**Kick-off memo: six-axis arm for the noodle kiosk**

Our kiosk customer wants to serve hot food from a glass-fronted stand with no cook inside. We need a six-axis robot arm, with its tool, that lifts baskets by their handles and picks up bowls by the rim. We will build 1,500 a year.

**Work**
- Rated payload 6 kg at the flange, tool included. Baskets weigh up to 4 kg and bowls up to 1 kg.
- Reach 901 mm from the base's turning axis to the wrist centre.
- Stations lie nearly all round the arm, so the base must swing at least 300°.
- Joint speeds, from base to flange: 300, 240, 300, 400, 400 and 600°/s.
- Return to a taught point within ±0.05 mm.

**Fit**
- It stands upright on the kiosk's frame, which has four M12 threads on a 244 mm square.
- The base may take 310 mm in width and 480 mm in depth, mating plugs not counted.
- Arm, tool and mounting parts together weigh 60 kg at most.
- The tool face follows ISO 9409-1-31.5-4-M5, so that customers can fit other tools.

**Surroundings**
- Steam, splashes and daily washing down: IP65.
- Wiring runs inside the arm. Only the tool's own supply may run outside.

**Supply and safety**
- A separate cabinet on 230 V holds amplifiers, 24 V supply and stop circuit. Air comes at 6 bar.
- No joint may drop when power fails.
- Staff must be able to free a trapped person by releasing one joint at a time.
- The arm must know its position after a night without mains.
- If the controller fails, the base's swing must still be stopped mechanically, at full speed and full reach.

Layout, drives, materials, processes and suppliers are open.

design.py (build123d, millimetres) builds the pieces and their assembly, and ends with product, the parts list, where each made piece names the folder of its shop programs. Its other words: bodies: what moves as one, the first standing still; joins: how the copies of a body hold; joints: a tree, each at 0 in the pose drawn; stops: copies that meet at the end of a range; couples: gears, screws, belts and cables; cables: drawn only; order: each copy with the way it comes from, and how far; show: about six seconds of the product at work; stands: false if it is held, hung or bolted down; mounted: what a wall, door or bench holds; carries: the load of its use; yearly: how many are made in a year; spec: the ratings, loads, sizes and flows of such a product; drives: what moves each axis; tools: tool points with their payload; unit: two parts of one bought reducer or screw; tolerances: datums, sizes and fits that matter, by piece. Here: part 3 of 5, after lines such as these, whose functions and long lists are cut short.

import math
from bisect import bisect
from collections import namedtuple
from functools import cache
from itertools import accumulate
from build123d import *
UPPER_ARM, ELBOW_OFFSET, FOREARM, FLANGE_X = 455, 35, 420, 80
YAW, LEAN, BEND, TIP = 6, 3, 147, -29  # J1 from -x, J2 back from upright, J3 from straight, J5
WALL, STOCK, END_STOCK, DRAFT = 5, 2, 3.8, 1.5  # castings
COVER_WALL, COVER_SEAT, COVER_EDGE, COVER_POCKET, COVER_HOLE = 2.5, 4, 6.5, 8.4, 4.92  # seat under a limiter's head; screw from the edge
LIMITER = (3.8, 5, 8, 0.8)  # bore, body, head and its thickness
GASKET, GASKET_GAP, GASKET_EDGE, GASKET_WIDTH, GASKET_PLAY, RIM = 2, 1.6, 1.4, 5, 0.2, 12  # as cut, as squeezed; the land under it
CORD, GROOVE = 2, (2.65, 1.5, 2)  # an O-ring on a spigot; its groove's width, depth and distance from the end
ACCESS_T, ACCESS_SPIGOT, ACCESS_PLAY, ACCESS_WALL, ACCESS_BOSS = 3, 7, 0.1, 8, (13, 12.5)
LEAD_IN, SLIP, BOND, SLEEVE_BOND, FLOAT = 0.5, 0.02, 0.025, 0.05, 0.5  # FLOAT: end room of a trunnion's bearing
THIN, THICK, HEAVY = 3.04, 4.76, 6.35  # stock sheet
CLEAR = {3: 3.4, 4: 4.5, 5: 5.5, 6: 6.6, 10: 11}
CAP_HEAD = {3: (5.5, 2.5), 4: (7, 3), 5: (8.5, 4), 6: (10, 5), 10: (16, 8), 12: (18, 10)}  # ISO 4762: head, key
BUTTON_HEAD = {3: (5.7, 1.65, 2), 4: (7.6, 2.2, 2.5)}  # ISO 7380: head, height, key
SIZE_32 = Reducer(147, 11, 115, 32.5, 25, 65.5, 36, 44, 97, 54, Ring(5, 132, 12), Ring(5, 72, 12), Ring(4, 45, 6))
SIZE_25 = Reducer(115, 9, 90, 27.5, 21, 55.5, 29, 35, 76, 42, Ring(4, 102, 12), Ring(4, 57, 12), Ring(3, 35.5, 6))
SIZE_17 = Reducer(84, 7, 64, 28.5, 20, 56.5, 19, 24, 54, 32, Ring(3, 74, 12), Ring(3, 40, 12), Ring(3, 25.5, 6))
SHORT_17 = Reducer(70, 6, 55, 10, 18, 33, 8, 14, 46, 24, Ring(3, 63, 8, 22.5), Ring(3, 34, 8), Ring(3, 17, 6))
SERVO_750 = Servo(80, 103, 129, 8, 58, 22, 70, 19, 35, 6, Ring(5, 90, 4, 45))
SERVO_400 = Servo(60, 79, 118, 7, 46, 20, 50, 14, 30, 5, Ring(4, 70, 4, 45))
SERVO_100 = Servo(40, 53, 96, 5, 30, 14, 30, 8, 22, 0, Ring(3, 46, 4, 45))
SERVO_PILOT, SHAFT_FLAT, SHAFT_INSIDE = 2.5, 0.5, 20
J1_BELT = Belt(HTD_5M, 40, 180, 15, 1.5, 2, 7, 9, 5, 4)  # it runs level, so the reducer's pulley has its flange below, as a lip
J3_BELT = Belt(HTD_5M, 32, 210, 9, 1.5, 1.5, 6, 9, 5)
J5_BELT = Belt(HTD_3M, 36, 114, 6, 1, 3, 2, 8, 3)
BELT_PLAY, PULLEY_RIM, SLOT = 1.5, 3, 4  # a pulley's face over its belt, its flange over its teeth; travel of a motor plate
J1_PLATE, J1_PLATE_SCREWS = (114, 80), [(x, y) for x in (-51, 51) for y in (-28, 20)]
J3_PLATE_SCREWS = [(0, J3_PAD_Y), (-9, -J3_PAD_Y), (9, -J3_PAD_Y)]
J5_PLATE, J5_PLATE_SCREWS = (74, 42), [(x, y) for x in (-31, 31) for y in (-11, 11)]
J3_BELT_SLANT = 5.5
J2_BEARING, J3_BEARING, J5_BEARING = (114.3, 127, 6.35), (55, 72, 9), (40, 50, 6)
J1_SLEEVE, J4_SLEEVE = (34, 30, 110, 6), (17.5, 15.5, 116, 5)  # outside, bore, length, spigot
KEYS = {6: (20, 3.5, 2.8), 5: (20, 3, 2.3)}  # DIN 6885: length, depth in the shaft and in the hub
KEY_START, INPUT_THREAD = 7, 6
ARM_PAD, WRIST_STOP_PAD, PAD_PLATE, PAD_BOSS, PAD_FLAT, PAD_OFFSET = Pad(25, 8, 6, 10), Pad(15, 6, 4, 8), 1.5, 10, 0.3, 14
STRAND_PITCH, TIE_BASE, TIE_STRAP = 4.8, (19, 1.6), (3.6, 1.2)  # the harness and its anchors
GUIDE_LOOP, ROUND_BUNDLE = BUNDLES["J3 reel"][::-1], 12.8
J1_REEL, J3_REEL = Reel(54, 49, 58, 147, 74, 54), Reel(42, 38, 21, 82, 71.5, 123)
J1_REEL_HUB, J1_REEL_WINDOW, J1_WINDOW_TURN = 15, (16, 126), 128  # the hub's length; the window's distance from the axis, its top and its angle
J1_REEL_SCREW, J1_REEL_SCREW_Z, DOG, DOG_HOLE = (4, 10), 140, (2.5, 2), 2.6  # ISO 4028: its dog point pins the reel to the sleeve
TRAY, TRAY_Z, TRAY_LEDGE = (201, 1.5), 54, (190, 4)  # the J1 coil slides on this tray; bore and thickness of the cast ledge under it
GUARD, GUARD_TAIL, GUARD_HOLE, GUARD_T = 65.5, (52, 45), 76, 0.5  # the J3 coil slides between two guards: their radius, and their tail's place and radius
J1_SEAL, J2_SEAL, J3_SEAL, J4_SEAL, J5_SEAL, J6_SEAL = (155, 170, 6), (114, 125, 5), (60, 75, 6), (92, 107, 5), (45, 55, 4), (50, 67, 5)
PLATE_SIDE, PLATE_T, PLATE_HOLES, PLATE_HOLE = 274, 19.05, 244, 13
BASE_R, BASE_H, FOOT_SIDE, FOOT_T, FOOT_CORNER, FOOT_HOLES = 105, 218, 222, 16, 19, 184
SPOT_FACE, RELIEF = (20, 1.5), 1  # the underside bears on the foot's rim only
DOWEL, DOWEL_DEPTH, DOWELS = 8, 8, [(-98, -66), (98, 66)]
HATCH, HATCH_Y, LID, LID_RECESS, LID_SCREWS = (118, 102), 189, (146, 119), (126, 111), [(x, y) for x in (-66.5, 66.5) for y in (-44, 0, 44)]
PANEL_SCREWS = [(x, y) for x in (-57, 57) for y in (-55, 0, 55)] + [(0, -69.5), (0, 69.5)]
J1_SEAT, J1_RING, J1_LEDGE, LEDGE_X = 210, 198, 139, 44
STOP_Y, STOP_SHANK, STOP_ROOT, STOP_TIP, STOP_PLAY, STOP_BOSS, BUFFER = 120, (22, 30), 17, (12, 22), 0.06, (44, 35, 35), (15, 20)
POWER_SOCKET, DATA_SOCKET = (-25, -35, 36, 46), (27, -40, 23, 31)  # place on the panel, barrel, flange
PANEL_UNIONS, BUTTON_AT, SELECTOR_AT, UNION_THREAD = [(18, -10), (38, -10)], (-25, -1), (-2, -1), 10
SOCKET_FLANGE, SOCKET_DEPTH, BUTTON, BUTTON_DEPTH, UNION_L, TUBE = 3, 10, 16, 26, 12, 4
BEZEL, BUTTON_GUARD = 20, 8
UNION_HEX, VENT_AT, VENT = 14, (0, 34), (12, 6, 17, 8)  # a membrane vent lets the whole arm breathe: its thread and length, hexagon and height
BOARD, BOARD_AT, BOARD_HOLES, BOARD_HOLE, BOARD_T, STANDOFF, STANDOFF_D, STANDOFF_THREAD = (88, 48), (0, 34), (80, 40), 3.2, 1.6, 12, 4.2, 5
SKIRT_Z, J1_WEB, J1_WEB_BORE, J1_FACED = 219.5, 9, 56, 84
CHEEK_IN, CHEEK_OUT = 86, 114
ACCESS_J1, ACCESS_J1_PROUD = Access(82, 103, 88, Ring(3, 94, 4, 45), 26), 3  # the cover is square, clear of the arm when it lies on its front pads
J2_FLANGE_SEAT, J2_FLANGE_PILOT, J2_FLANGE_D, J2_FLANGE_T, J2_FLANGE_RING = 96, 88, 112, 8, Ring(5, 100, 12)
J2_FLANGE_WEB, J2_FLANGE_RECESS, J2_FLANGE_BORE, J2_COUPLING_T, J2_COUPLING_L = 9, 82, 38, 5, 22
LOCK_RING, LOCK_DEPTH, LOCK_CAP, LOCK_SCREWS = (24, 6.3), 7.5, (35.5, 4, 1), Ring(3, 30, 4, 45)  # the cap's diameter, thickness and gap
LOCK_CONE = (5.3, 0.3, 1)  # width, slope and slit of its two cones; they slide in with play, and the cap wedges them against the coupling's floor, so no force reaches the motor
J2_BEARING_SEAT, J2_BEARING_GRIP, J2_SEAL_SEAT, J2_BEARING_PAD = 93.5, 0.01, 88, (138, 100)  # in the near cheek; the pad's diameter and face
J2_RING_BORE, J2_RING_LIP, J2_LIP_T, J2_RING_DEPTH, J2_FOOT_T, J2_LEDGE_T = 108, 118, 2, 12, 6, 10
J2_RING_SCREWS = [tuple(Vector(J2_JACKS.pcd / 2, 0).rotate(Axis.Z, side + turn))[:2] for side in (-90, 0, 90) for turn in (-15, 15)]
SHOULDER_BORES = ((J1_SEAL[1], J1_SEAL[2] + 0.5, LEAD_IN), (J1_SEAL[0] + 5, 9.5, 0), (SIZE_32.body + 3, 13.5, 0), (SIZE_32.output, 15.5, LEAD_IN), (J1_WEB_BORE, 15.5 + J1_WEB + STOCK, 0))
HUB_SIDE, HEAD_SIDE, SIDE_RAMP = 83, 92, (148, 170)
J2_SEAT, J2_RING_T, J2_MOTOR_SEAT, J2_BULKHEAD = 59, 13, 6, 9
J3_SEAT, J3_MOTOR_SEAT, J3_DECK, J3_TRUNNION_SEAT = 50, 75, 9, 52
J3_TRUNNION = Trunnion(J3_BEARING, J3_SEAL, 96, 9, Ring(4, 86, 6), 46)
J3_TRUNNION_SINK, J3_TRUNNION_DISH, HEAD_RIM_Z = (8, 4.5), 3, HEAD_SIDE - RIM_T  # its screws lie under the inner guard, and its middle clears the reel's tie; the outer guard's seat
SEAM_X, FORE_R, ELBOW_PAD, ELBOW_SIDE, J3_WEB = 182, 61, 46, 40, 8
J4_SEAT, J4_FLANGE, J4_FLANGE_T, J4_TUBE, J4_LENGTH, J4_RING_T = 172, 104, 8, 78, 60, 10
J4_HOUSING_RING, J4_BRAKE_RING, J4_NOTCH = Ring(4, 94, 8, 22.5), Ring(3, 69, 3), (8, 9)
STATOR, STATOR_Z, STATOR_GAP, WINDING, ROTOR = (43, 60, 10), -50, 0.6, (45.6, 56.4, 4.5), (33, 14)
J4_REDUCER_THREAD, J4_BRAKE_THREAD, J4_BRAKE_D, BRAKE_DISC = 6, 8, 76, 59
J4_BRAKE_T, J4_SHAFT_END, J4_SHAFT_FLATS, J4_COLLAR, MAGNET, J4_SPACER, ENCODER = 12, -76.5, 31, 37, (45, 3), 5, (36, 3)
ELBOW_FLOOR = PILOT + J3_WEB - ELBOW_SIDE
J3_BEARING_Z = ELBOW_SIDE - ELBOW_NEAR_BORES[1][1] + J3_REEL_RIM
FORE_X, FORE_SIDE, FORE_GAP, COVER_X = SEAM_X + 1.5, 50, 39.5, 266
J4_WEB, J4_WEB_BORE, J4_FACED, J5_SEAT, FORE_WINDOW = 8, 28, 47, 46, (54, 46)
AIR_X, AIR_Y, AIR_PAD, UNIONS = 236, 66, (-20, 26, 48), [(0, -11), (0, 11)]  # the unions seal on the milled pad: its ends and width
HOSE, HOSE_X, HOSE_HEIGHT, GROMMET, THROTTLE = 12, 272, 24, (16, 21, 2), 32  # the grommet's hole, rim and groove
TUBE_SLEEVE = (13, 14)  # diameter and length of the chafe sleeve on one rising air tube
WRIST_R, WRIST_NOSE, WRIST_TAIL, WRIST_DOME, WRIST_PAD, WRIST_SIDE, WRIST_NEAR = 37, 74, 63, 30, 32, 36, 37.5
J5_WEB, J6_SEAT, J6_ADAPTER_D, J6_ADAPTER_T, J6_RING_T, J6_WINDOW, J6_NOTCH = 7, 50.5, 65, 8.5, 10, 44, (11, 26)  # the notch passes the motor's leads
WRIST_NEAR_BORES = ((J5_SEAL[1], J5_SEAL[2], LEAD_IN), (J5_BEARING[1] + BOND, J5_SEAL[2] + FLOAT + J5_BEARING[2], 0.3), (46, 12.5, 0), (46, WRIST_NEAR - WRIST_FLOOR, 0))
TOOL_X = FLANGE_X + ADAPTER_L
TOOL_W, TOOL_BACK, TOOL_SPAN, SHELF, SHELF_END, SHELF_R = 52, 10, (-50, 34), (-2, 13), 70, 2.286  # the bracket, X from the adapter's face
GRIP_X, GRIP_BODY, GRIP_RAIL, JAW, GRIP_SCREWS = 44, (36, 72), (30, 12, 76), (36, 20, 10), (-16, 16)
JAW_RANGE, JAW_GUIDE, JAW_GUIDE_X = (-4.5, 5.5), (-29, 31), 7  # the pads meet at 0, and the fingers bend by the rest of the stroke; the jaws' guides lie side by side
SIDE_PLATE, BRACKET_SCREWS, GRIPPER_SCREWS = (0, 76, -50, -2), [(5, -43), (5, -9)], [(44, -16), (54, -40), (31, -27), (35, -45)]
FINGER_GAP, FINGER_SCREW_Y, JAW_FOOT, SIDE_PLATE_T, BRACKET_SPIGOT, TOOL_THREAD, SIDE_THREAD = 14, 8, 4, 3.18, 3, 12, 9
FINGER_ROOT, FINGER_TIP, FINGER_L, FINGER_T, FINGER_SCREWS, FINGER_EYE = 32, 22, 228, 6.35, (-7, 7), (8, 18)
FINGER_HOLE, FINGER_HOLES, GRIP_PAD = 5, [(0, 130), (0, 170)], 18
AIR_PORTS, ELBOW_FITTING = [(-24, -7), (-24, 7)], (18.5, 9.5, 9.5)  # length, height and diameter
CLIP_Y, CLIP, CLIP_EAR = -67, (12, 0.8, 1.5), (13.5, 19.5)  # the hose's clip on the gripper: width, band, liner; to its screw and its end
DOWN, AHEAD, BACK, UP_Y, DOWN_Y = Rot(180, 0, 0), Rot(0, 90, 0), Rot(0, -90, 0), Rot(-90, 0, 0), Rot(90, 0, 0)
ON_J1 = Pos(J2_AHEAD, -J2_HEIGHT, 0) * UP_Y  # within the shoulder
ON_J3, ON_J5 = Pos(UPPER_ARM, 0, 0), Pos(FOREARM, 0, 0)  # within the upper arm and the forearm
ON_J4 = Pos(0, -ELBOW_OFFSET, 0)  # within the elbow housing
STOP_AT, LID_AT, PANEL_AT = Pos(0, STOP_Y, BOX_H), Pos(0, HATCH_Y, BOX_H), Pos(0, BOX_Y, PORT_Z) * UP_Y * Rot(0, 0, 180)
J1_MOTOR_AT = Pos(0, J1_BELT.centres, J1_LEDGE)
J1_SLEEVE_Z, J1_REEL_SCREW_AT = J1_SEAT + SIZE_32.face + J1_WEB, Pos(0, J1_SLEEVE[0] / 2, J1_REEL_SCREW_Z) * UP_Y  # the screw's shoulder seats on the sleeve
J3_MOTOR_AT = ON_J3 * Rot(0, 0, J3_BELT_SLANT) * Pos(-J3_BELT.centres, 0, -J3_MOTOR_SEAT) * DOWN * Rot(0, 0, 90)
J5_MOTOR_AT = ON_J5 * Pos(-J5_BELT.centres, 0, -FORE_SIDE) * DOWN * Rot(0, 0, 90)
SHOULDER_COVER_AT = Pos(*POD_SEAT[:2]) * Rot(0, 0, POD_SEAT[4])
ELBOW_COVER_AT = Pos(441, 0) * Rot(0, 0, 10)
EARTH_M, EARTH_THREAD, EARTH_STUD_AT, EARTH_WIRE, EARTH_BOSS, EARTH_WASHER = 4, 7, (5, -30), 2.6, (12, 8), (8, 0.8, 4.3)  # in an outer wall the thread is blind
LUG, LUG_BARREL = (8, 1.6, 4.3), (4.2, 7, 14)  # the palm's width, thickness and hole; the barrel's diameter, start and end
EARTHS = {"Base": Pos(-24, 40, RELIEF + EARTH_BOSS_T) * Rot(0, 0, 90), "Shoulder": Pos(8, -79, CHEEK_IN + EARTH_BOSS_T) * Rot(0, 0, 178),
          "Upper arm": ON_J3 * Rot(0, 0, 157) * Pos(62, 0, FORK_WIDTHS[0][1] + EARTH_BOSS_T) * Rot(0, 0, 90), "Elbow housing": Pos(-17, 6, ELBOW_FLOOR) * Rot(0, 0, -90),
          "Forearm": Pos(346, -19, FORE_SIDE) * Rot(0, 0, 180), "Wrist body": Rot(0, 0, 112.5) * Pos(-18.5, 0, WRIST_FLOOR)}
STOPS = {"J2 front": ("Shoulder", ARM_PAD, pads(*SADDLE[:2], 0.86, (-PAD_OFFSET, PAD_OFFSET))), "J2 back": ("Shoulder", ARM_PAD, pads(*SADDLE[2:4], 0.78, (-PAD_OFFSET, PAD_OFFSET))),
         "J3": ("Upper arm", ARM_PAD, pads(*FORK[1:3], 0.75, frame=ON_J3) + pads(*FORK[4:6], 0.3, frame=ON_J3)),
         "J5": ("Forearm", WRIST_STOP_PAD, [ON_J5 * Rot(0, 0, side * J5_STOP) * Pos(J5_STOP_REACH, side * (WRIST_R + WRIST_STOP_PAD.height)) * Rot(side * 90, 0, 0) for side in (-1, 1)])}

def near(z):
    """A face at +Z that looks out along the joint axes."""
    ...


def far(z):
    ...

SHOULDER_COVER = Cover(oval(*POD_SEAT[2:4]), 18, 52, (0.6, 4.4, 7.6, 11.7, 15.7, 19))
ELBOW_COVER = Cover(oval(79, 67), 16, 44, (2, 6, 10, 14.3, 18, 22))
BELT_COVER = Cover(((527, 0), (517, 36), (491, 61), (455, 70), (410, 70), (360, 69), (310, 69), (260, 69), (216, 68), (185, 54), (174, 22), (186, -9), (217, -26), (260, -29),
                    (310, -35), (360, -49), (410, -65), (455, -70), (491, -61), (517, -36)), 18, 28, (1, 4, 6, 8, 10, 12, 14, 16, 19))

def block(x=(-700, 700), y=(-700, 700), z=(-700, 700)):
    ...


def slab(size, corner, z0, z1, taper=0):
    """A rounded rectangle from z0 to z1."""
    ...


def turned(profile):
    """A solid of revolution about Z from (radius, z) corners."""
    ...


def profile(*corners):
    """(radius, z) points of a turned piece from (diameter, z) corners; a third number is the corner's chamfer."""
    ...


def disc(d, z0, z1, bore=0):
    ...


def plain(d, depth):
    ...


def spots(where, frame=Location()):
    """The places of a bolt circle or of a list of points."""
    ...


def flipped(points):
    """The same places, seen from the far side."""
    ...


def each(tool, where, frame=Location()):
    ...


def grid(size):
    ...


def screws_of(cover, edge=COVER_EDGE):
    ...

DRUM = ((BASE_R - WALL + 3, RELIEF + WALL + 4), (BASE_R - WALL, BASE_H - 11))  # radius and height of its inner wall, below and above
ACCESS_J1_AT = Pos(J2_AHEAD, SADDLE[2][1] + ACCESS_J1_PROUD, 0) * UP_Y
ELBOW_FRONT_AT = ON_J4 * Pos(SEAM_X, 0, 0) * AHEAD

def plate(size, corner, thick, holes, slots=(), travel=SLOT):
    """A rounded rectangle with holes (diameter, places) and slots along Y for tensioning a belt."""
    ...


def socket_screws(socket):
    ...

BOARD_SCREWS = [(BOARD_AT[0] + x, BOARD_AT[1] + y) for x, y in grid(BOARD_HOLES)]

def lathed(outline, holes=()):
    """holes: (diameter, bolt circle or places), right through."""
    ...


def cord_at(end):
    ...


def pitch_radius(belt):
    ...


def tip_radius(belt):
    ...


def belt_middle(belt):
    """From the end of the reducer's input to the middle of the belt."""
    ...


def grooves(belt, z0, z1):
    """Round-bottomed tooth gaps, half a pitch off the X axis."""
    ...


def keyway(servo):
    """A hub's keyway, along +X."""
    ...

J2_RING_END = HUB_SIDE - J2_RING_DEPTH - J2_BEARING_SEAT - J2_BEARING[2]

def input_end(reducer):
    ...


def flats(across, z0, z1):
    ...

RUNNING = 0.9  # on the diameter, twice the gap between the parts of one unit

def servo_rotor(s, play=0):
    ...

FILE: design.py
@cache
def make_servo(s):
    """The mounting face lies on z = 0, the shaft points up."""
    relief, front = CAP_HEAD[s.fixing.m][0] + 1, s.cap_length - s.length
    with BuildPart() as case:
        with BuildSketch():
            Rectangle(s.frame, s.frame)
            Circle(s.corner / 2, mode=Mode.INTERSECT)
        extrude(amount=front)
        with BuildSketch(Plane.XY.offset(-s.ear)):
            with PolarLocations(s.fixing.pcd / 2 + relief / 2, 4, s.fixing.start):
                SlotOverall(2 * relief, relief)
        extrude(amount=-s.length, mode=Mode.SUBTRACT)
        add([disc(s.cap, -s.length, front), disc(s.pilot, 0, SERVO_PILOT)])
        add(block(x=(-s.cap / 5, s.cap / 5), y=(0, s.frame / 2), z=(2 - s.length, front - 2)))
        add(each(plain(CLEAR[s.fixing.m], s.ear + 1), s.fixing) + [servo_rotor(s, 0.05)], mode=Mode.SUBTRACT)
    return case.part


def key_at(s):
    """The floor of the shaft's keyway."""
    length, depth, _ = KEYS[s.key]
    return Pos(s.shaft / 2 - depth, 0, KEY_START + length / 2) * AHEAD


@cache
def make_key(b):
    with BuildPart() as key:
        with BuildSketch():
            SlotOverall(KEYS[b][0], b)
        extrude(amount=b)
    return key.part


@cache
def make_servo_shaft(s):
    with BuildPart() as shaft:
        add(servo_rotor(s))
        add(make_key(s.key).moved(key_at(s)) if s.key else block(x=(s.shaft / 2 - SHAFT_FLAT, 10), z=(SERVO_PILOT + 1, 50)), mode=Mode.SUBTRACT)
    return shaft.part


def set_screw_z(belt):
    return -(belt.width + BELT_PLAY + belt.hub) / 2 - belt.flange


def set_screw_tip(s):
    return s.shaft / 2 + (s.key - KEYS[s.key][1] if s.key else -SHAFT_FLAT)


def hub_radius(s):
    return s.shaft / 2 + (11 if s.key else 6)


@cache
def make_motor_pulley(belt, s):
    """z = 0 in the middle of the teeth; the hub looks toward the motor."""
    half, rim = (belt.width + BELT_PLAY) / 2, 2 * (tip_radius(belt) + PULLEY_RIM)
    with BuildPart() as pulley:
        add(disc(2 * tip_radius(belt), -half, half))
        add(grooves(belt, -half, half), mode=Mode.SUBTRACT)
        add([disc(rim, half, half + belt.flange), disc(rim, -half - belt.flange, -half), disc(2 * hub_radius(s), -half - belt.flange - belt.hub, -half)])
        add([disc(s.shaft, -50, 50), plain(belt.screw, hub_radius(s)).moved(Pos(hub_radius(s), 0, set_screw_z(belt)) * AHEAD)], mode=Mode.SUBTRACT)
        if s.key:
            add(keyway(s), mode=Mode.SUBTRACT)
    return pulley.part


def belt_teeth(belt):
    return round(belt.teeth + 2 * belt.centres / belt.tooth.pitch)


def make_belt(belt):
    """Round two equal pulleys, the second at +X."""
    r, run, tooth = pitch_radius(belt), belt.centres, belt.tooth

    def point(s, inward):
        back, s = divmod(s, run + math.pi * r)
        turn = max(s - run, 0) / r
        x, y = min(s, run) + (r - inward) * math.sin(turn), (r - inward) * math.cos(turn)
        return (run - x, -y) if back else (x, y)

    flanks = [(-u, depth) for u, depth in tooth.outline[::-1]] + list(tooth.outline)
    inside = [point((k + 0.5) * tooth.pitch + u, tooth.land + depth) for k in range(belt_teeth(belt)) for u, depth in flanks]
    with BuildPart() as part:
        with BuildSketch():
            with Locations((run / 2, 0)):
                SlotCenterToCenter(run, 2 * (r + tooth.back))
            Polygon(*inside[::-1], align=None, mode=Mode.SUBTRACT)
        extrude(amount=belt.width, dir=(0, 0, 1))
    return part.part


def make_stator():
    (bore, od, length), (inner, outer, over) = STATOR, WINDING
    return turned(profile((bore, 0), (inner, 0), (inner, -over), (outer, -over), (outer, 0), (od, 0), (od, length), (outer, length), (outer, length + over), (inner, length + over), (inner, length), (bore, length)))


def make_rotor():
    return disc(STATOR[0] - 2 * STATOR_GAP, 0, ROTOR[1], ROTOR[0])


def make_brake():
    inner, room = J4_COLLAR + RUNNING, BRAKE_DISC + RUNNING
    outline = profile((inner, 0), (J4_BRAKE_D, 0), (J4_BRAKE_D, J4_BRAKE_T), (inner, J4_BRAKE_T), (inner, 4.2), (room, 4.2), (room, 1.8), (inner, 1.8))
    return lathed(outline, [(CLEAR[3], J4_BRAKE_RING)])


def make_brake_disc():
    with BuildPart() as part:
        add([disc(J4_COLLAR, 0, J4_BRAKE_T), disc(BRAKE_DISC, 2, 4)])
        add(disc(ROTOR[0], 0, J4_BRAKE_T) - flats(J4_SHAFT_FLATS + 0.05, 0, J4_BRAKE_T), mode=Mode.SUBTRACT)
    return part.part


def make_encoder():
    bore, thick = ENCODER
    return lathed(profile((bore, 0), (J4_BRAKE_D, 0), (J4_BRAKE_D, thick), (bore, thick)), [(BOARD_HOLE, J4_BRAKE_RING)])


def make_bearing_ring(size, outer):
    d, od, width = size
    inside, outside = (od - 0.35 * (od - d), od) if outer else (d, d + 0.35 * (od - d))
    with BuildPart() as ring:
        with BuildSketch(Plane.XZ):
            Polygon(*profile((inside, 0), (outside, 0), (outside, width), (inside, width)), align=None)
            chamfer(vertices(), 0.3)
            with Locations(((d + od) / 4, width / 2)):
                Circle(0.13 * (od - d), mode=Mode.SUBTRACT)
        revolve(axis=Axis.Z)
    return ring.part


def make_seal(size):
    """The air side lies on z = 0."""
    d, od, w = size
    case = [(od, 0, 0.3), (od, w, 0.3), (od - 0.5 * w, w), (od - 0.5 * w, 0.28 * w)]
    lip = [(d + 0.6 * w, 0.28 * w), (d + 0.7 * w, 0.9 * w), (d + 0.4 * w, 0.9 * w), (d, 0.65 * w), (d + 0.4 * w, 0.28 * w), (d + 0.4 * w, 0)]
    return turned(profile(*case, *lip))


def make_o_ring(spigot):
    with BuildPart() as ring:
        Torus(spigot / 2 - GROOVE[1] + CORD / 2, CORD / 2)
    return ring.part


def make_locking_ring(outer):
    """The outer cone stands on the coupling's floor, at z = 0; the cap bears on the inner one."""
    (d, length), (width, slope, slit), bore = LOCK_RING, LOCK_CONE, SERVO_750.shaft + SLIP
    taper = lambda z: ((d + SERVO_750.shaft) / 2 + slope * (2 * z - length), z)
    seat, z0, z1 = (d, 0, width) if outer else (bore, length - width, length)
    with BuildPart() as cone:
        add(turned(profile((seat, z0), (seat, z1), taper(z1), taper(z0))))
        add(block(x=(-slit / 2, slit / 2), y=(0, d) if outer else (-d, 0)), mode=Mode.SUBTRACT)
    return cone.part


@cache
def make_limiter():
    """It stands on the casting, at z = 0."""
    bore, body, head, thick = LIMITER
    return turned(profile((bore, 0), (body, 0), (body, COVER_SEAT), (head, COVER_SEAT), (head, COVER_SEAT + thick), (bore, COVER_SEAT + thick)))


def make_vent():
    m, length, across, height = VENT
    with BuildPart() as vent:
        add([hexagon(across, 0, height / 2), turned(profile((0, height), (across - 1, height, 1), (across - 1, 0), (m, 0), (m, -length, LEAD_IN), (0, -length)))])
        add(disc(m / 2, -length, 0), mode=Mode.SUBTRACT)
    return vent.part


def make_buffer():
    return disc(BUFFER[0], 0, BUFFER[1], STOP_TIP[0] - 0.5)


def make_grommet():
    hole, rim, t = GROMMET
    with BuildPart() as grommet:
        add([disc(rim, 0, t), disc(rim, -2 * t, -t)])
        fillet(edges().filter_by(GeomType.CIRCLE), 0.4 * t)
        add(disc(hole, -t, 0))
        add(disc(HOSE, -3 * t, 2 * t), mode=Mode.SUBTRACT)
        bore = edges().filter_by(GeomType.CIRCLE).filter_by(lambda e: abs(2 * e.radius - HOSE) < 0.01).sort_by(Axis.Z)
        fillet([bore[0], bore[-1]], 0.2 * t)
    return grommet.part


def make_socket(socket):
    *_, barrel, flange = socket
    with BuildPart() as part:
        add(plate((flange, flange), 3, SOCKET_FLANGE, [(CLEAR[3], grid(flange - 8))]))
        add(disc(barrel, -SOCKET_DEPTH, 20))
        add([disc(barrel - 5, 8, 20), block(x=(-1.5, 1.5), y=(0, barrel / 2 - 1.2), z=(8, 20))], mode=Mode.SUBTRACT)  # the mouth and its keyway
    return part.part


def hexagon(across, z0, z1):
    with BuildPart() as part:
        with BuildSketch(Plane.XY.offset(z0)):
            RegularPolygon(across / 2, 6, major_radius=False)
        extrude(amount=z1 - z0)
    return part.part


@cache
def make_nut(m, across, thick):
    return hexagon(across, 0, thick) - disc(m, 0, thick)


def make_button():
    """It lies sunk in a collar."""
    return turned(profile((0, 2.3), (12, 2.3), (12, 2), (BUTTON, 2), (BUTTON, BUTTON_GUARD), (BEZEL, BUTTON_GUARD, LEAD_IN), (BEZEL, 0), (BUTTON, 0), (BUTTON, -BUTTON_DEPTH), (0, -BUTTON_DEPTH)))


def make_selector():
    """Its key is drawn out."""
    with BuildPart() as switch:
        add(turned(profile((0, 4), (BEZEL, 4, 1), (BEZEL, 0), (BUTTON, 0), (BUTTON, -BUTTON_DEPTH), (0, -BUTTON_DEPTH))))
        add(block(x=(-1, 1), y=(-3.5, 3.5), z=(0, 4)), mode=Mode.SUBTRACT)
    return switch.part


@cache
def make_union():
    with BuildPart() as union:
        add([hexagon(UNION_HEX, 0, 4), disc(UNION_THREAD, -UNION_L, UNION_L)])
        add(disc(TUBE, -UNION_L, UNION_L), mode=Mode.SUBTRACT)
    return union.part


@cache
def make_elbow_fitting():
    """The tube comes in along -X."""
    length, height, d = ELBOW_FITTING
    with BuildPart() as elbow:
        add([hexagon(8, 0, 4), disc(5, -4, 0), disc(7, 4, height), disc(d, -d / 2, length).moved(Pos(0, 0, height) * AHEAD)])
        add([disc(2.5, -4, height), disc(TUBE, -2, length).moved(Pos(0, 0, height) * AHEAD)], mode=Mode.SUBTRACT)
    return elbow.part


@cache
def make_throttle():
    """The tube runs along Z; the knob stands out along X."""
    with BuildPart() as valve:
        add([disc(10, -THROTTLE / 2, THROTTLE / 2), disc(8, 0, 10).moved(AHEAD), disc(4, 10, 15).moved(AHEAD), disc(9, 15, 19).moved(AHEAD)])
        add(disc(TUBE, -THROTTLE / 2, THROTTLE / 2), mode=Mode.SUBTRACT)
    return valve.part


def make_tube_sleeve():
    outside, length = TUBE_SLEEVE
    return turned(profile((TUBE, 0), (outside, 0, 2), (outside, length, 2), (TUBE, length)))


CLIP_R = HOSE / 2 + sum(CLIP[1:])


def make_hose_clip():
    """Band and liner as one; its ear lies on z = 0, and the hose runs along Y."""
    (width, band, _), (screw, end) = CLIP, CLIP_EAR
    with BuildPart() as clip:
        with BuildSketch(Plane.XZ):
            Rectangle(end, 2 * band, align=(Align.MIN, Align.MIN))
            with Locations((0, CLIP_R)):
                Circle(CLIP_R)
                Circle(HOSE / 2, mode=Mode.SUBTRACT)
        extrude(amount=width / 2, both=True)
        with Locations((screw, 0, 2 * band)):
            Hole(CLEAR[5] / 2)
    return clip.part


# the gripper stands on z = 0 and its jaws slide along Y
RAIL_TOP = GRIP_BODY[1] + GRIP_RAIL[1]
GRIPPER_AT, CLIP_AT = Pos(GRIP_X, SHELF[0], 0) * DOWN_Y, Pos(GRIP_X - GRIP_BODY[0] / 2, CLIP_Y, 0) * BACK
GRIPPER_HOLES = ([(5, 12, at) for at in spots([(0, y) for y in GRIP_SCREWS], DOWN)] + [(5, 8, GRIPPER_AT.inverse() * CLIP_AT * Pos(CLIP_EAR[0], 0))]
                 + [(4, SIDE_THREAD, GRIPPER_AT.inverse() * at) for at in spots(GRIPPER_SCREWS, near(TOOL_W / 2)) + spots(flipped(GRIPPER_SCREWS), far(TOOL_W / 2))]
                 + [(5, 6, Pos(-GRIP_BODY[0] / 2, z, SHELF[0] - y) * BACK) for y, z in AIR_PORTS])


def slider(play=0, stroke=(0, 0)):
    x, y = JAW_GUIDE_X, (JAW_GUIDE[0] + stroke[0], JAW_GUIDE[1] + stroke[1])
    return [block(x=(x - 3 - play, x + 3 + play), y=y, z=(RAIL_TOP - 4, RAIL_TOP + play)), block(x=(x - 5 - play, x + 5 + play), y=y, z=(RAIL_TOP - 10 - play, RAIL_TOP - 3 + play))]


def make_gripper():
    with BuildPart() as body:
        add([slab((GRIP_BODY[0], TOOL_W), 1.5, 0, GRIP_BODY[1]), slab(GRIP_RAIL[::2], 1, GRIP_BODY[1], RAIL_TOP)])
        add([tee.moved(Rot(0, 0, turn)) for turn in (0, 180) for tee in slider(0.05, JAW_RANGE)], mode=Mode.SUBTRACT)
        add([plain(m, depth).moved(at) for m, depth, at in GRIPPER_HOLES], mode=Mode.SUBTRACT)
    return body.part


FINGER_AT = Pos(0, FINGER_GAP / 2 + FINGER_T, RAIL_TOP + JAW_FOOT) * DOWN_Y
GRIP_PAD_AT = FINGER_AT * Pos(0, FINGER_L - FINGER_EYE[1], FINGER_T)
FINGER_SCREWS_AT = spots([(x, -FINGER_SCREW_Y) for x in FINGER_SCREWS], FINGER_AT * far(JAW[2]))


@cache
def make_jaw():
    half, back = JAW[0] / 2, FINGER_GAP / 2 + FINGER_T
    with BuildPart() as jaw:
        add(slider())
        add(block(x=(JAW_GUIDE_X - 3, JAW_GUIDE_X + 3), y=(FINGER_GAP / 2, FINGER_GAP / 2 + JAW[1]), z=(RAIL_TOP - 1, RAIL_TOP + 1)))
        add(block(x=(-half, half), y=(FINGER_GAP / 2, FINGER_GAP / 2 + JAW[1]), z=(RAIL_TOP + 0.5, RAIL_TOP + JAW_FOOT)))
        add(block(x=(-half, half), y=(back, back + JAW[2]), z=(RAIL_TOP + 1, RAIL_TOP + JAW[1])))
        add([plain(CLEAR[4], JAW[2] + 1).moved(at) for at in FINGER_SCREWS_AT], mode=Mode.SUBTRACT)
    return jaw.part

@cache
def make_grip_pad():
    """Its stem is pulled through the finger's eye."""
    stem, barb = FINGER_EYE[0] + 0.3, FINGER_EYE[0] + 1.5
    return turned(profile((0, FINGER_GAP / 2), (GRIP_PAD, FINGER_GAP / 2, 1), (GRIP_PAD, 0), (stem, 0), (stem, -FINGER_T), (barb, -FINGER_T), (stem - 2, -FINGER_T - 2), (0, -FINGER_T - 2)))


@cache
def make_screw(name):
    """A cap, button head or set screw by its standard's name."""
    standard, size = name.split(" M")
    m, length = map(int, size.split("x"))
    with BuildPart() as screw:
        if standard == "ISO4762":
            (head, key), top = CAP_HEAD[m], m
            add(turned(profile((0, top), (head, top, m / 10), (head, 0), (m, 0), (m, -length, m / 8), (0, -length))))
        elif standard == "ISO7380":
            head, top, key = BUTTON_HEAD[m]
            add(turned(profile((0, top), (1.2 * key, top), (0.9 * head, 0.4 * top), (head, 0.15 * top), (head, 0), (m, 0), (m, -length, m / 8), (0, -length))))
        else:
            key, top = m / 2, 0
            add(turned(profile((0, 0), (m, 0), (m, -length, m / 8), (0, -length))))
        add(hexagon(key, top - 0.4 * m, top), mode=Mode.SUBTRACT)
    return screw.part


def make_dog_screw(m, length):
    """The shoulder behind its dog lies on z = 0."""
    top = length - DOG[1]
    with BuildPart() as screw:
        add(turned(profile((0, top), (m, top), (m, 0, m / 16), (DOG[0], 0), (DOG[0], -DOG[1]), (0, -DOG[1]))))
        add(hexagon(m / 2, top - 0.4 * m, top), mode=Mode.SUBTRACT)
    return screw.part


@cache
def make_dowel(d, length):
    return turned(profile((0, 0), (d, 0, d / 10), (d, length, d / 10), (0, length)))


def make_diamond_pin(d, shank, head, play):
    """Its head stands on z = 0 and bears along Y only."""
    with BuildPart() as pin:
        add(turned(profile((0, -shank), (d + 0.04, -shank, d / 10), (d + 0.04, 0), (d - play, 0), (d - play, head, d / 10), (0, head))))
        with BuildSketch():
            Circle(d)
            Polygon((5 * d / 16, 0), (0, 5 * d / 8), (-5 * d / 16, 0), (0, -5 * d / 8), align=None, mode=Mode.SUBTRACT)
        extrude(amount=head, mode=Mode.SUBTRACT)
    return pin.part


@cache
def make_stop_pad(size):
    return turned(profile((0, PAD_PLATE), (size.d, PAD_PLATE), (size.d, size.height, 1), (0, size.height)))


@cache
def make_stop_stud(size):
    """The pad is bonded to its plate, which seats on z = 0."""
    return turned(profile((0, PAD_PLATE), (size.d, PAD_PLATE), (size.d, 0), (size.m, 0), (size.m, -size.stud, size.m / 8), (0, -size.stud)))


@cache
def make_cable_tie(bundle, barrel=0):
    """Its base is bonded on z = 0, flat or bent round a barrel of that diameter (negative: into a bore), and the bundle runs along X."""
    (side, thick), (width, strap) = TIE_BASE, TIE_STRAP
    with BuildPart() as tie:
        if barrel:
            add(disc(barrel + 2 * thick, -side, side, barrel).moved(Pos(0, 0, -barrel / 2) * UP_Y) & slab((side, side), 2, -side / 2, thick + 1))
        else:
            add(slab((side, side), 2, 0, thick))
        with BuildSketch(Plane.YZ):
            with Locations((0, thick + strap + bundle[1] / 2)):
                RectangleRounded(bundle[0] + 2 * strap, bundle[1] + 2 * strap + 0.2, 2.5 + strap)
                with Locations((bundle[0] / 2 + 2.5, 0)):
                    Rectangle(4, 6)
                RectangleRounded(*bundle, 2.5, mode=Mode.SUBTRACT)
        extrude(amount=width / 2, both=True)
    return tie.part


def make_sleeve_tie():
    """It runs round the sleeve's tongue at +X, and flat over the harness."""
    (width, strap), r, flat = TIE_STRAP, J4_SLEEVE[0] / 2, ROUND_BUNDLE / 2
    with BuildPart() as tie:
        add(disc(2 * (r + strap), 0, width) & block(x=(-flat - strap, 20)))
        add(block(x=(-flat - strap - 4, -flat), y=(-3, 3), z=(0, width)))
        add(disc(2 * r, 0, width) & block(x=(-flat, 20)), mode=Mode.SUBTRACT)
    return tie.part


@cache
def make_earth_lug():
    """The palm lies on z = 0, and the wire leaves along X."""
    (width, thick, hole), (tube, start, end) = LUG, LUG_BARREL
    with BuildPart() as lug:
        with BuildSketch():
            Circle(width / 2)
            Polygon((0, -width / 2.5), (start + 1, -tube / 4), (start + 1, tube / 4), (0, width / 2.5), align=None)
            Circle(hole / 2, mode=Mode.SUBTRACT)
        extrude(amount=thick)
        add(disc(tube, start, end).moved(Pos(0, 0, tube / 2) * AHEAD))
        add(disc(EARTH_WIRE, start + 1.5, end).moved(Pos(0, 0, tube / 2) * AHEAD), mode=Mode.SUBTRACT)
    return lug.part


@cache
def make_earth_washer():
    outside, thick, bore = EARTH_WASHER
    return disc(outside, 0, thick, bore)


def make_earth_stud():
    return turned(profile((0, 0), (EARTH_M, 0), (EARTH_M, 12, 0.5), (0, 12)))


@cache
def make_washer():
    return disc(20, 0, 2, 10.5)


@cache
def make_standoff():
    """Blind, so that it seals its hole; its head is clinched flush in the sheet."""
    return disc(STANDOFF_D, 0, STANDOFF) - disc(3, STANDOFF - STANDOFF_THREAD, STANDOFF)


@cache
def make_spacer():
    return disc(6, 0, J4_SPACER, BOARD_HOLE)


def make_magnet():
    return disc(MAGNET[0], 0, MAGNET[1], ROTOR[0])


# ================================================================ where everything sits: each body's frame, and the places of its pieces in that frame
HERE = Location()
F0 = Pos(0, 0, PLATE_T)
FS = F0 * Rot(0, 0, YAW) * ON_J1.inverse()
F2 = FS * Rot(0, 0, 90 - LEAN)
F3 = F2 * ON_J3 * Rot(0, 0, BEND)
F4 = F3 * ON_J4
F5 = F4 * ON_J5 * Rot(0, 0, TIP)
TOOL_AT = Pos(TOOL_X, 0, 0)
# the reducers, each in the link that carries its housing; X of a belted input looks toward its motor
J1_AT, J2_AT = near(J1_SEAT) * Rot(0, 0, 90), far(J2_SEAT)
J3_AT = ON_J3 * near(-J3_SEAT - SIZE_25.flange)
J4_AT, J6_AT = ON_J4 * Pos(J4_SEAT, 0, 0) * AHEAD, Pos(J6_SEAT, 0, 0) * AHEAD
J5_AT = ON_J5 * near(-J5_SEAT - SHORT_17.flange)
J1_HUB, J2_HUB = J1_AT * far(-input_end(SIZE_32)), J2_AT * far(-input_end(SIZE_32))
J3_INPUT, J5_INPUT = J3_AT * Rot(0, 0, 180 + J3_BELT_SLANT), J5_AT * Rot(0, 0, 180)
J3_HUB, J5_HUB = J3_INPUT * far(-input_end(SIZE_25)), J5_INPUT * far(-input_end(SHORT_17))
J2_MOTOR_AT, J6_MOTOR_AT = far(J2_MOTOR_SEAT), J6_AT * near(-J6_ADAPTER_T) * Rot(0, 0, 90)
J4_IN = J4_AT * Rot(0, 0, -90)  # the housing's notch looks to +Y
J4_BRAKE_AT = J4_IN * far(J4_LENGTH)
J2_RING_AT, J2_LOCK_AT = near(J2_BEARING_SEAT + J2_BEARING[2]), J2_HUB * far(J2_COUPLING_L - LOCK_DEPTH)
J6_INPUT = J6_MOTOR_AT * near(J6_ADAPTER_T)
PANEL_FACE = PANEL_AT * near(THIN)
EARTH_STUD = PANEL_AT * Pos(*EARTH_STUD_AT) * DOWN * Rot(0, 0, 90)
BOARD_ON = PANEL_FACE * Pos(*BOARD_AT) * far(STANDOFF)
SHOULDER_SEATS = [SHOULDER_COVER_AT * side(CHEEK_OUT) for side in (near, far)]
ELBOW_SEAT, BELT_SEAT, WRIST_SEATS = ELBOW_COVER_AT * near(HEAD_SIDE), far(HEAD_SIDE), [side(FORE_SIDE) for side in (near, far)]
J1_OUTPUT, J3_OUTPUT = ON_J1 * near(J1_SEAT), near(-J3_SEAT - SIZE_25.flange)
J4_OUTPUT, FLANGE_AT = Pos(J4_SEAT, 0, 0) * AHEAD, Pos(FLANGE_X, 0, 0) * AHEAD
J5_OUTPUT, J4_SLEEVE_AT = near(-J5_SEAT - SHORT_17.flange), J4_OUTPUT * near(SIZE_17.face + J4_WEB)
J3_BEARING_AT, J5_BEARING_AT = near(J3_BEARING_Z), near(WRIST_NEAR - WRIST_NEAR_BORES[1][1])
J1_REEL_AT, J3_REEL_AT = ON_J1 * Rot(0, 0, J1_REEL.turn), Rot(0, 0, J3_REEL.turn)  # X looks toward the reel's tie
THROTTLES = [Pos(x, y, z) * Rot(0, 0, 200) * AHEAD * Rot(0, 0, turn) for x, y, z, turn in ((172, -160, 14, 180), (158, -143, -14, 0))]
TUBE_SLEEVE_AT = Pos(211, -112, -11) * Rot(0, 0, 218) * AHEAD


def earth(link, *more):
    return {f"{link} earth lug": [EARTHS[link], *more], f"{link} earth washer": [at * near(LUG[1]) for at in (EARTHS[link], *more)], f"{link} earth screw": [EARTHS[link] * near(LUG[1] + EARTH_WASHER[1])]}


def stop_pads(link):
    return {f"{name} stop {part}": where for name, (on, _, where) in STOPS.items() if on == link for part in ("stud", "pad")}


def covers(name, seats, screws):
    limiters = [at for seat in seats for at in spots(screws, seat)]
    return {f"{name} gasket": seats, f"{name} cover": seats, f"{name} cover limiter": limiters, f"{name} cover screw": [at * near(COVER_SEAT + LIMITER[3]) for at in limiters]}


def access_parts(axis, access, at):
    return {f"{axis} access cover": [at], f"{axis} access O-ring": [at * cord_at(-ACCESS_SPIGOT)], f"{axis} access screw": spots(access.screws, at * near(ACCESS_T))}


def belt_drive(axis, link, hub, motor, belt, reducer, servo, plate_t, plate_screws):
    """The places of one belt stage, by body."""
    run = hub * near(belt_middle(belt))
    pulley = motor * near((motor.inverse() * run).position.Z)
    fixed = {f"{axis} belt": [run * near(-belt.width / 2)], f"{axis} motor plate": [motor], f"{axis} motor": [motor],
             f"{axis} motor screw": spots(servo.fixing, motor * near(-servo.ear) * DOWN), f"{axis} plate screw": spots(plate_screws, motor * near(plate_t))}
    shaft = {f"{axis} motor shaft": [motor], f"{axis} motor pulley": [pulley], **({f"{axis} key": [motor * key_at(servo)]} if servo.key else {}),
             f"{axis} set screw": [pulley * Pos(set_screw_tip(servo) + SET_SCREW[belt.screw], 0, set_screw_z(belt)) * AHEAD]}
    driven = {f"{axis} reducer input": [hub * far(-input_end(reducer))], f"{axis} pulley": [hub], f"{axis} pulley screw": spots(reducer.drive, hub * near(belt.web))}
    return fixed, {f"{axis} motor shaft": (link, shaft), f"{axis} input": (link, driven)}


SET_SCREW = {5: 8, 3: 6}
J1_FIXED, J1_TURNING = belt_drive("J1", F0, J1_HUB, J1_MOTOR_AT, J1_BELT, SIZE_32, SERVO_750, HEAVY, J1_PLATE_SCREWS)
J3_FIXED, J3_TURNING = belt_drive("J3", F2, J3_HUB, J3_MOTOR_AT, J3_BELT, SIZE_25, SERVO_400, THICK, J3_PLATE_SCREWS)
J5_FIXED, J5_TURNING = belt_drive("J5", F4, J5_HUB, J5_MOTOR_AT, J5_BELT, SHORT_17, SERVO_100, THIN, J5_PLATE_SCREWS)


def jaw_body(side, turn):
    return F5 * TOOL_AT * GRIPPER_AT * Rot(0, 0, turn), {f"{side} jaw": [HERE], f"{side} finger": [FINGER_AT], f"{side} finger screw": FINGER_SCREWS_AT, f"{side} grip pad": [GRIP_PAD_AT]}


# ---------------------------------------------------------------- the harness's way
# A way is a list of (body, place in its frame, direction of the bundle's rows). The strands lie in two rows, with the earth wire between them;
# column by column they are the pairs of J3, J5 and J6, the air tubes, and the pairs of J4 and J2. All are robot cable, rated for 360 degrees of twist a metre either way.
ACROSS_X, ACROSS_Y, ACROSS_Z, AGAINST_Z = (1, 0, 0), (0, 1, 0), (0, 0, 1), (0, 0, -1)


def point(frame, *xyz):
    return [round(v, 3) for v in (frame * Pos(*xyz or (0, 0, 0))).position]


def way(frame, *xyz):
    return [round(v, 6) for v in (frame * Pos(*xyz or (0, 0, 1))).position - frame.position]


def along(body, across, *points):
    return [(body, p, across) for p in points]


def bend(centre, radius, start, end):
    """Points on an arc about the Z axis of centre, between two angles."""
    count = math.ceil(abs(end - start) / 40)
    return [tuple((centre * Rot(0, 0, start + (end - start) * k / count) * Pos(radius, 0)).position) for k in range(count + 1)]


def within(body, frame, *stations):
    return [(body, point(frame, *p), way(frame, *across)) for p, across in stations]


def coil(body, frame, across, first, radii):
    """A flat spiral that runs anticlockwise about the frame's Z axis; its first radius stands that many steps from X."""
    return within(body, frame, *((point(Rot(0, 0, k * COIL_STEP), r, 0, 0), across) for k, r in enumerate(radii, first)))


POWER_WAY = along("base", ACROSS_Z, (25, 267, 55), (25, 265, 55), (30, 252, 55), (45, 239, 55))
SIGNAL_EXIT, SIGNAL_WAY = along("base", ACROSS_Z, (-27, 267, 50), (-27, 262, 50)), along("base", ACROSS_Z, (-16, 244, 53), (10, 236, 55), (40, 233, 55))
AIR_WAY = along("base", ACROSS_Z, (6, 228, 76), (32, 229, 72))
# The service loop lies loose under the tray, ahead of the first tie: the connector plate draws out 150 with all its wiring.
BOX_WAY = along("base", ACROSS_Z, (54, 222, 55), (59, 202, 54), (59, 170, 48), (59, 130, 38), (61, 80, 33), (66, 37, 33), *bend(Pos(46, 22, 33), 22, 0, -180), (26, 35, 33), (34, 55, 33),
                (29, 98, 37), (18, 117, 42), (0, 124, 50), (-21, 121, 60), (-42, 104, 70), (-62, 71, J1_REEL.tie))
# Between the two ties of a coil each row is laced into a flat, greased ribbon, which stands on edge and slides on the other; the earth wire lies in a groove of the outer one
COIL_STEP, J1_COIL_START, J1_COIL_Z, J1_COIL_SPREAD, J3_COIL_LAY = 45, 150, 70.3, 1.5, 0.9  # two angles; the J1 coil's middle as it lies on the tray; its rows, and J3's columns, in pitches
J1_ANCHOR = coil("base", near(J1_REEL.tie) * Rot(0, 0, J1_COIL_START), ACROSS_Z, 0, [94])
J1_COIL = (coil("base", near(J1_COIL_Z) * Rot(0, 0, J1_COIL_START), ACROSS_Z, 1, (93, 92, 90, 87, 83, 78, 72))
           + coil("shoulder", J1_REEL_AT * near(J1_COIL_Z), ACROSS_Z, -6, (66, 59, 53, 47, 42, 37)))
# From the reel's tie to the shoulder's the harness lies still in the shoulder: it turns in through the reel's window and rises through the sleeve
RISER = within("shoulder", J1_REEL_AT, ((35, 0, J1_REEL.tie), ACROSS_Z), ((31, 13, 78), (1, -3, 9)), ((22, 23, 87), (3, -4, 5)), ((10, 23, 100), (7, -3, 4)), ((4, 18, 109), (7, -1, 3)), ((-1, 8, 121), (5, 0, 3)))
J1_WAY = [("shoulder", (25, -250, 0), (4, 0, -1))] + along("shoulder", ACROSS_X, (25, -215, 0), (25, -165, -2), (25, -144, 7))
# The loop under the shoulder cover is about 170 long; the ends of J2's range ask about 150. It dives between the motor and the seal ring, which both turn with the arm.
CHEEK_WAY = (along("shoulder", ACROSS_X, (25, -137, 28), (25, -137, 58), (25, -129.5, 77.5), (25, -118, 91.5), (28, -101, 97.3))
             + [("shoulder", (35, -86, 98), (2, -1, 0)), ("shoulder", (44, -75, 99), (6, -5, 0)), ("shoulder", (49, -69, 99.5), (6, -5, 0))])
J2_LOOP = ([("shoulder", (62, -57, 106), (2, -2, 1)), ("shoulder", (73, -49, 111), (2, -1, 3))] + along("shoulder", ACROSS_Z, (78, -29, 112), (74, -16, 114), (64, -9, 115.7), (47, -12, 116), (41, -19, 116)))
# The J2 motor's own pair rolls in a loop round the motor's cap: 245 lie between the shoulder's tie and the cap's, and the forward end of the range asks 230.
J2_BRANCH = along("shoulder", ACROSS_Z, (73, -63, 106), (84, -46, 111), (87, -26, 112), (82, -3, 112), (71, 19, 112), *bend(Pos(43, 28.5, 112), 18, 35, 195), *bend(near(112), 34.6, 10, -48))
J2_WAY = (J2_LOOP + [("upper arm", (-38, -31, 116), ACROSS_Z), ("upper arm", (-46, -11, 108), (0, 1, 1))] + along("upper arm", ACROSS_Y, (-46, 0, 90), (-46, 0, 72)) + [("upper arm", (-47, -4, 54), (0, 2, -1))]
          + along("upper arm", AGAINST_Z, (-51, -27, 37), (-38, -51, 32), (0, -60, 35), (36, -53, 42)) + [("upper arm", (69, -32, 55), (0, 1, -1))]
          + along("upper arm", ACROSS_Y, (96, -19.3, 70), (112, -19, 70), (155, -19, 60)))
ARM_WAY = along("upper arm", ACROSS_Y, (205, -20, 55), (265, -19, 61), (292, -27, 69)) + [("upper arm", (331, -45, 75), (0, 3, -1)), ("upper arm", (354, -52, 74), (0, 1, -1))]
GUIDE = (383, -55)
J3_COIL = (along("upper arm", AGAINST_Z, (*GUIDE, 70.5)) + coil("upper arm", ON_J3 * near(J3_REEL.tie), AGAINST_Z, -2, (52, 50, 48, 44, 40, 38, 38, 39, 40))
           + coil("elbow", J3_REEL_AT * near(J3_REEL.tie), AGAINST_Z, -7, (39.5, 38.5, 33, 29, 27.5, 27, 27.5, 28.8)))
# From the reel's tie to the elbow's it lies still in the elbow: it arches under the cover and dives through the reel
J3_ARCH = within("elbow", J3_REEL_AT, ((24, 15, 72), (-1, 1, -8)), ((8, 28, 83), (-5, 1, -7)), ((-5, 23, 92), (-3, -1, -7)), ((-12, 10, 94), (-1, 1, -7)), ((-11, -4, 88), (-3, 4, -7)),
                 ((-3, -11, 74), (-6, 2, -5)), ((5, -8, 60), (-7, -3, -3)), ((7, 3, 35), (0, -8, -3)))
J3_WAY = [("elbow", (-11, 1, 4), (2, 5, 0))] + along("elbow", ACROSS_Y, (-6, -1, -14), (8, -3, -22.2))
# Beyond the elbow's tie six strands lie round the earth wire, and make a loose turn before they enter the lined sleeve: each cable has 515 or more free for J4's 185 degrees.
J4_WAY = ([("elbow", (32, -8, -19), (0, 1, 2)), ("elbow", (62, -16, -19), (1, 2, -1))]
          + along("elbow", AGAINST_Z, (80, -42, -18), (72, -71, -14), (42, -81, -8), (5, -76, -6), (-24, -64, -4), *bend(Pos(-21, -37, 3) * Rot(12, 0, 0), 21, 200, 65), (20, -29, 9),
                  (55, -35, 2), (72, -35, 0), (84, -35, 0), (96, -35, 0)) + along("forearm", AGAINST_Z, (140, 0, 0), (192, 0, 0), (208, 0, 0)))
ROUND_LAY = 0.88  # their distance from it, in pitches
# Each of these branches has an in-line plug and length to spare, so that it is mated outside, before its drive goes in; J6's lies under the near wrist cover.
J3_BRANCH = along("upper arm", ACROSS_Z, (170, -31, 44)) + along("upper arm", ACROSS_Y, (167, -35, 12), (155, -38, -18), (169, -42, -41), (191, -46, -38), (200, -48, -20), (200, -48, 10))
J3_LEAD = [("upper arm", (205, -44, 28), (0, 1, 1))] + along("upper arm", ACROSS_Z, (220, -41, 35), (231.5, -37.5, 33))
J4_BRANCH = along("elbow", ACROSS_Z, (35, 3, -18), (50, 15, -12), (48, 29, -1), (32, 30, 10), (22, 14, 12), (30, -3, 13), (46, -8, 12), (76, -4, 9))
J6_BRANCH = along("forearm", ACROSS_Y, (245, 9, 9), (278, 16, 31), (290, 17, 46), (302, 19.5, 55.5), (316, 22, 58), (342, 22, 57))
# From the forearm's tie the pair of J6 makes a flat turn under the near wrist cover, and dives to a tie on its motor: 340 are free for J5's 120 degrees.
J5_LOOP = along("forearm", ACROSS_Z, (356, 22, 55.3), (385, 26, 59), *bend(Pos(417, -2, 61), 29, 90, -90), (392, -32, 61), *bend(Pos(365, -16, 62), 16, -90, -270))
J5_WAY = along("forearm", ACROSS_Y, (400, 0, 66), (421, -1, 58)) + along("wrist", ACROSS_Y, (8, 0, 42), (4.5, 0, 31), (-5, 0, 25.5))
J6_LEAD = along("wrist", ACROSS_Y, (-16, 0, 23.9), (-30, 0, 23.5), (-39, 0, 22.5), (-45, 0, 20))
# The hose bows out to the far side: 560 of it lie between grommet and clip, enough to pass round the wrist with J5 and J6 both at their limits
HOSE_WAY = (along("forearm", ACROSS_Z, (208, -90, 0), (240, -90, 0), (262, -90, 0), (HOSE_X + 4, -AIR_Y - HOSE_HEIGHT, 0)) + [("forearm", (302, -90, -10), (0, 1, 1))]
            + along("forearm", ACROSS_Y, (322, -92, -42), (326, -100, -102), (337, -113, -178), (366, -145, -211)) + along("tool", ACROSS_Y, (71, -160, -195), (99, -147, -134), (117, -133, -66))
            + [("tool", (132, -114, -16), (0, 1, -1))] + along("tool", AGAINST_Z, *((TOOL_X + CLIP_AT.position.X - CLIP_R, CLIP_Y + y, 0) for y in (-16, -6, 7))))


# Ties on bonded bases anchor each cable on both sides of every joint that it crosses, so that each joint keeps its own slack and no plug takes a pull.
DRUM_WALL = Pos(DRUM[0][0], 0, DRUM[0][1]) * Rot(0, -math.degrees(math.atan2(DRUM[0][0] - DRUM[1][0], DRUM[1][1] - DRUM[0][1])), 0) * BACK
TIES = {"Base": [Rot(0, 0, J1_COIL_START) * DRUM_WALL * Pos(J1_REEL.tie - DRUM[0][1], 0) * Rot(0, 0, -90)], "Shoulder": [Pos(44, -75, CHEEK_IN + WALL) * Rot(0, 0, 230)],
        "J2 motor": [Rot(0, 0, 225) * Pos(SERVO_750.cap / 2, 0, 112) * AHEAD * Rot(0, 0, -90)], "Upper arm": [Pos(105, -19, HUB_SIDE - WALL) * DOWN],
        "Elbow housing": [Pos(8, -3, ELBOW_FLOOR)], "Forearm": [Pos(356, 22, FORE_SIDE)], "J6 motor": [Pos(-5, 0, SERVO_100.frame / 2)],
        **{name: [at * Pos(reel.od / 2, 0, reel.tie) * AHEAD * Rot(0, 0, 90)] for name, reel, at in (("J1 reel", J1_REEL, J1_REEL_AT), ("J3 reel", J3_REEL, J3_REEL_AT))}}
DRUM_AT_TIE = 2 * math.hypot(*point(TIES["Base"][0])[:2])
GUIDE_AT = Pos(*GUIDE, HEAD_RIM_Z) * DOWN  # drawn tight: it stands the harness on edge, and anchors the J3 coil's outer end


# ---------------------------------------------------------------- bodies
BODIES = {
    "base": (F0, {
        "Mounting plate": [near(-PLATE_T)], "Base dowel": spots(DOWELS[:1], near(-DOWEL_DEPTH)), "Base": [HERE],
        "Base diamond pin": [Pos(*DOWELS[1]) * Rot(0, 0, math.degrees(math.atan2(*DOWELS[1][::-1])))],
        "Foot washer": spots(grid(FOOT_HOLES), near(FOOT_T - SPOT_FACE[1])), "Foot screw": spots(grid(FOOT_HOLES), near(FOOT_T - SPOT_FACE[1] + 2)),
        "J1 reducer": [J1_AT], "J1 reducer screw": spots(SIZE_32.fixing, J1_AT * near(SIZE_32.flange)), "J1 seal ring": [near(J1_SEAT)], **J1_FIXED,
        "J1 stop pin": [STOP_AT], "J1 stop buffer": [Pos(0, STOP_Y, BASE_H)], "Base cable tie": TIES["Base"], "J1 cable tray": [near(TRAY_Z)],
        "Lid gasket": [LID_AT * near(-GASKET_GAP)], "Motor lid": [LID_AT], "Lid screw": spots(LID_SCREWS, LID_AT * near(THICK)),
        "Connector gasket": [PANEL_AT * near(-GASKET_GAP)], "Connector plate": [PANEL_AT], "Connector plate screw": spots(PANEL_SCREWS, PANEL_FACE),
        "Motor socket": spots([POWER_SOCKET[:2]], PANEL_FACE), "Signal socket": spots([DATA_SOCKET[:2]], PANEL_FACE),
        "Socket screw": spots(socket_screws(POWER_SOCKET) + socket_screws(DATA_SOCKET), PANEL_FACE * near(SOCKET_FLANGE)),
        "Vent": spots([VENT_AT], PANEL_FACE), "Air inlet union": spots(PANEL_UNIONS, PANEL_FACE), "Union nut": [at * DOWN for at in spots(PANEL_UNIONS, PANEL_AT)],
        "Earth stud": [EARTH_STUD * far(THIN) * DOWN], "Earth nut": [EARTH_STUD * near(LUG[1] + EARTH_WASHER[1])], **earth("Base", EARTH_STUD),
        "Brake release button": spots([BUTTON_AT], PANEL_FACE), "Brake selector": spots([SELECTOR_AT], PANEL_FACE), "Button nut": [at * DOWN for at in spots([BUTTON_AT, SELECTOR_AT], PANEL_AT)],
        "Board standoff": [at * DOWN for at in spots(BOARD_SCREWS, PANEL_FACE)], "Service board": [BOARD_ON], "Board screw": spots(grid(BOARD_HOLES), BOARD_ON * near(BOARD_T))}),

    "shoulder": (FS, {
        "Shoulder": [HERE], **earth("Shoulder"), "J1 seal": [ON_J1 * near(SKIRT_Z + SHOULDER_BORES[0][1] - J1_SEAL[2])], "J1 reducer output": [J1_OUTPUT],
        "J1 output screw": spots(SIZE_32.out, J1_OUTPUT * near(SIZE_32.face + J1_WEB)), "J1 cable sleeve": [ON_J1 * near(J1_SLEEVE_Z)], **access_parts("J1", ACCESS_J1, ACCESS_J1_AT),
        "J1 reel": [ON_J1 * Rot(0, 0, J1_WINDOW_TURN)], "J1 reel screw": [ON_J1 * J1_REEL_SCREW_AT], "J1 reel cable tie": TIES["J1 reel"],
        "J2 reducer output": [J2_AT], "J2 output flange": [far(J2_FLANGE_SEAT)], "J2 flange screw": spots(J2_FLANGE_RING, far(J2_FLANGE_SEAT + J2_FLANGE_T)),
        "J2 output screw": spots(SIZE_32.out, J2_AT * near(SIZE_32.face + J2_FLANGE_WEB)), "J2 seal": [near(J2_SEAL_SEAT)], "J2 bearing outer ring": [near(J2_BEARING_SEAT)],
        **stop_pads("Shoulder"), "Shoulder cable tie": TIES["Shoulder"], **covers("Shoulder", SHOULDER_SEATS, screws_of(SHOULDER_COVER))}),
    "upper arm": (F2, {
        "Upper arm": [HERE], **earth("Upper arm"), "J2 reducer": [J2_AT], "J2 reducer screw": spots(SIZE_32.fixing, J2_AT * near(SIZE_32.flange)),
        "J2 pocket ring": [J2_AT * near(SIZE_32.flange + SIZE_32.fixing.m)], "J2 seal ring": [J2_RING_AT], "J2 bearing inner ring": [near(J2_BEARING_SEAT)],
        "J2 journal O-ring": [J2_RING_AT * cord_at(J2_RING_END)], "J2 journal screw": spots(J2_RING_SCREWS, J2_RING_AT * near(J2_RING_END + J2_FOOT_T)),
        "J2 motor": [J2_MOTOR_AT * Rot(0, 0, 90)], "J2 motor screw": spots(SERVO_750.fixing, J2_MOTOR_AT * far(SERVO_750.ear)),
        "J3 reducer": [J3_AT], "J3 reducer screw": spots(SIZE_25.fixing, J3_AT * DOWN), **J3_FIXED,
        "J3 trunnion": [ON_J3 * near(J3_TRUNNION_SEAT)], "J3 trunnion screw": spots(J3_TRUNNION.ring, ON_J3 * near(J3_TRUNNION_SEAT + J3_TRUNNION.thick - J3_TRUNNION_SINK[1])),
        "J3 bearing inner ring": [ON_J3 * J3_BEARING_AT], "J3 cable guard": [ON_J3 * near(z) for z in (J3_TRUNNION_SEAT + J3_TRUNNION.thick, HEAD_RIM_Z - GUARD_T)],
        **stop_pads("Upper arm"), "J2 motor cable tie": TIES["J2 motor"], "Upper arm cable tie": TIES["Upper arm"], "Upper arm guide tie": [GUIDE_AT],
        **covers("Elbow", [ELBOW_SEAT], screws_of(ELBOW_COVER)), **covers("Belt", [BELT_SEAT], screws_of(BELT_COVER))}),
    "elbow": (F3, {
        "Elbow housing": [HERE], "J3 reducer output": [J3_OUTPUT], "J3 output screw": spots(SIZE_25.out, J3_OUTPUT * near(SIZE_25.face + J3_WEB)), "J3 reel": [HERE], "J3 reel cable tie": TIES["J3 reel"],
        "J3 bearing outer ring": [J3_BEARING_AT], "J3 seal": [near(ELBOW_SIDE) * DOWN], **earth("Elbow housing"), "Elbow housing cable tie": TIES["Elbow housing"], "J4 seal": [ELBOW_FRONT_AT * DOWN],
        "J4 motor housing": [J4_IN], "J4 housing screw": spots(J4_HOUSING_RING, J4_IN), "J4 reducer": [J4_IN], "J4 reducer screw": spots(SIZE_17.fixing, J4_IN * near(SIZE_17.flange)),
        "J4 stator": [J4_IN * near(STATOR_Z)], "J4 brake": [J4_BRAKE_AT], "J4 encoder spacer": spots(J4_BRAKE_RING, J4_BRAKE_AT * near(J4_BRAKE_T)),
        "J4 encoder": [J4_BRAKE_AT * near(J4_BRAKE_T + J4_SPACER)], "J4 brake screw": spots(J4_BRAKE_RING, J4_BRAKE_AT * near(J4_BRAKE_T + J4_SPACER + ENCODER[1]))}),
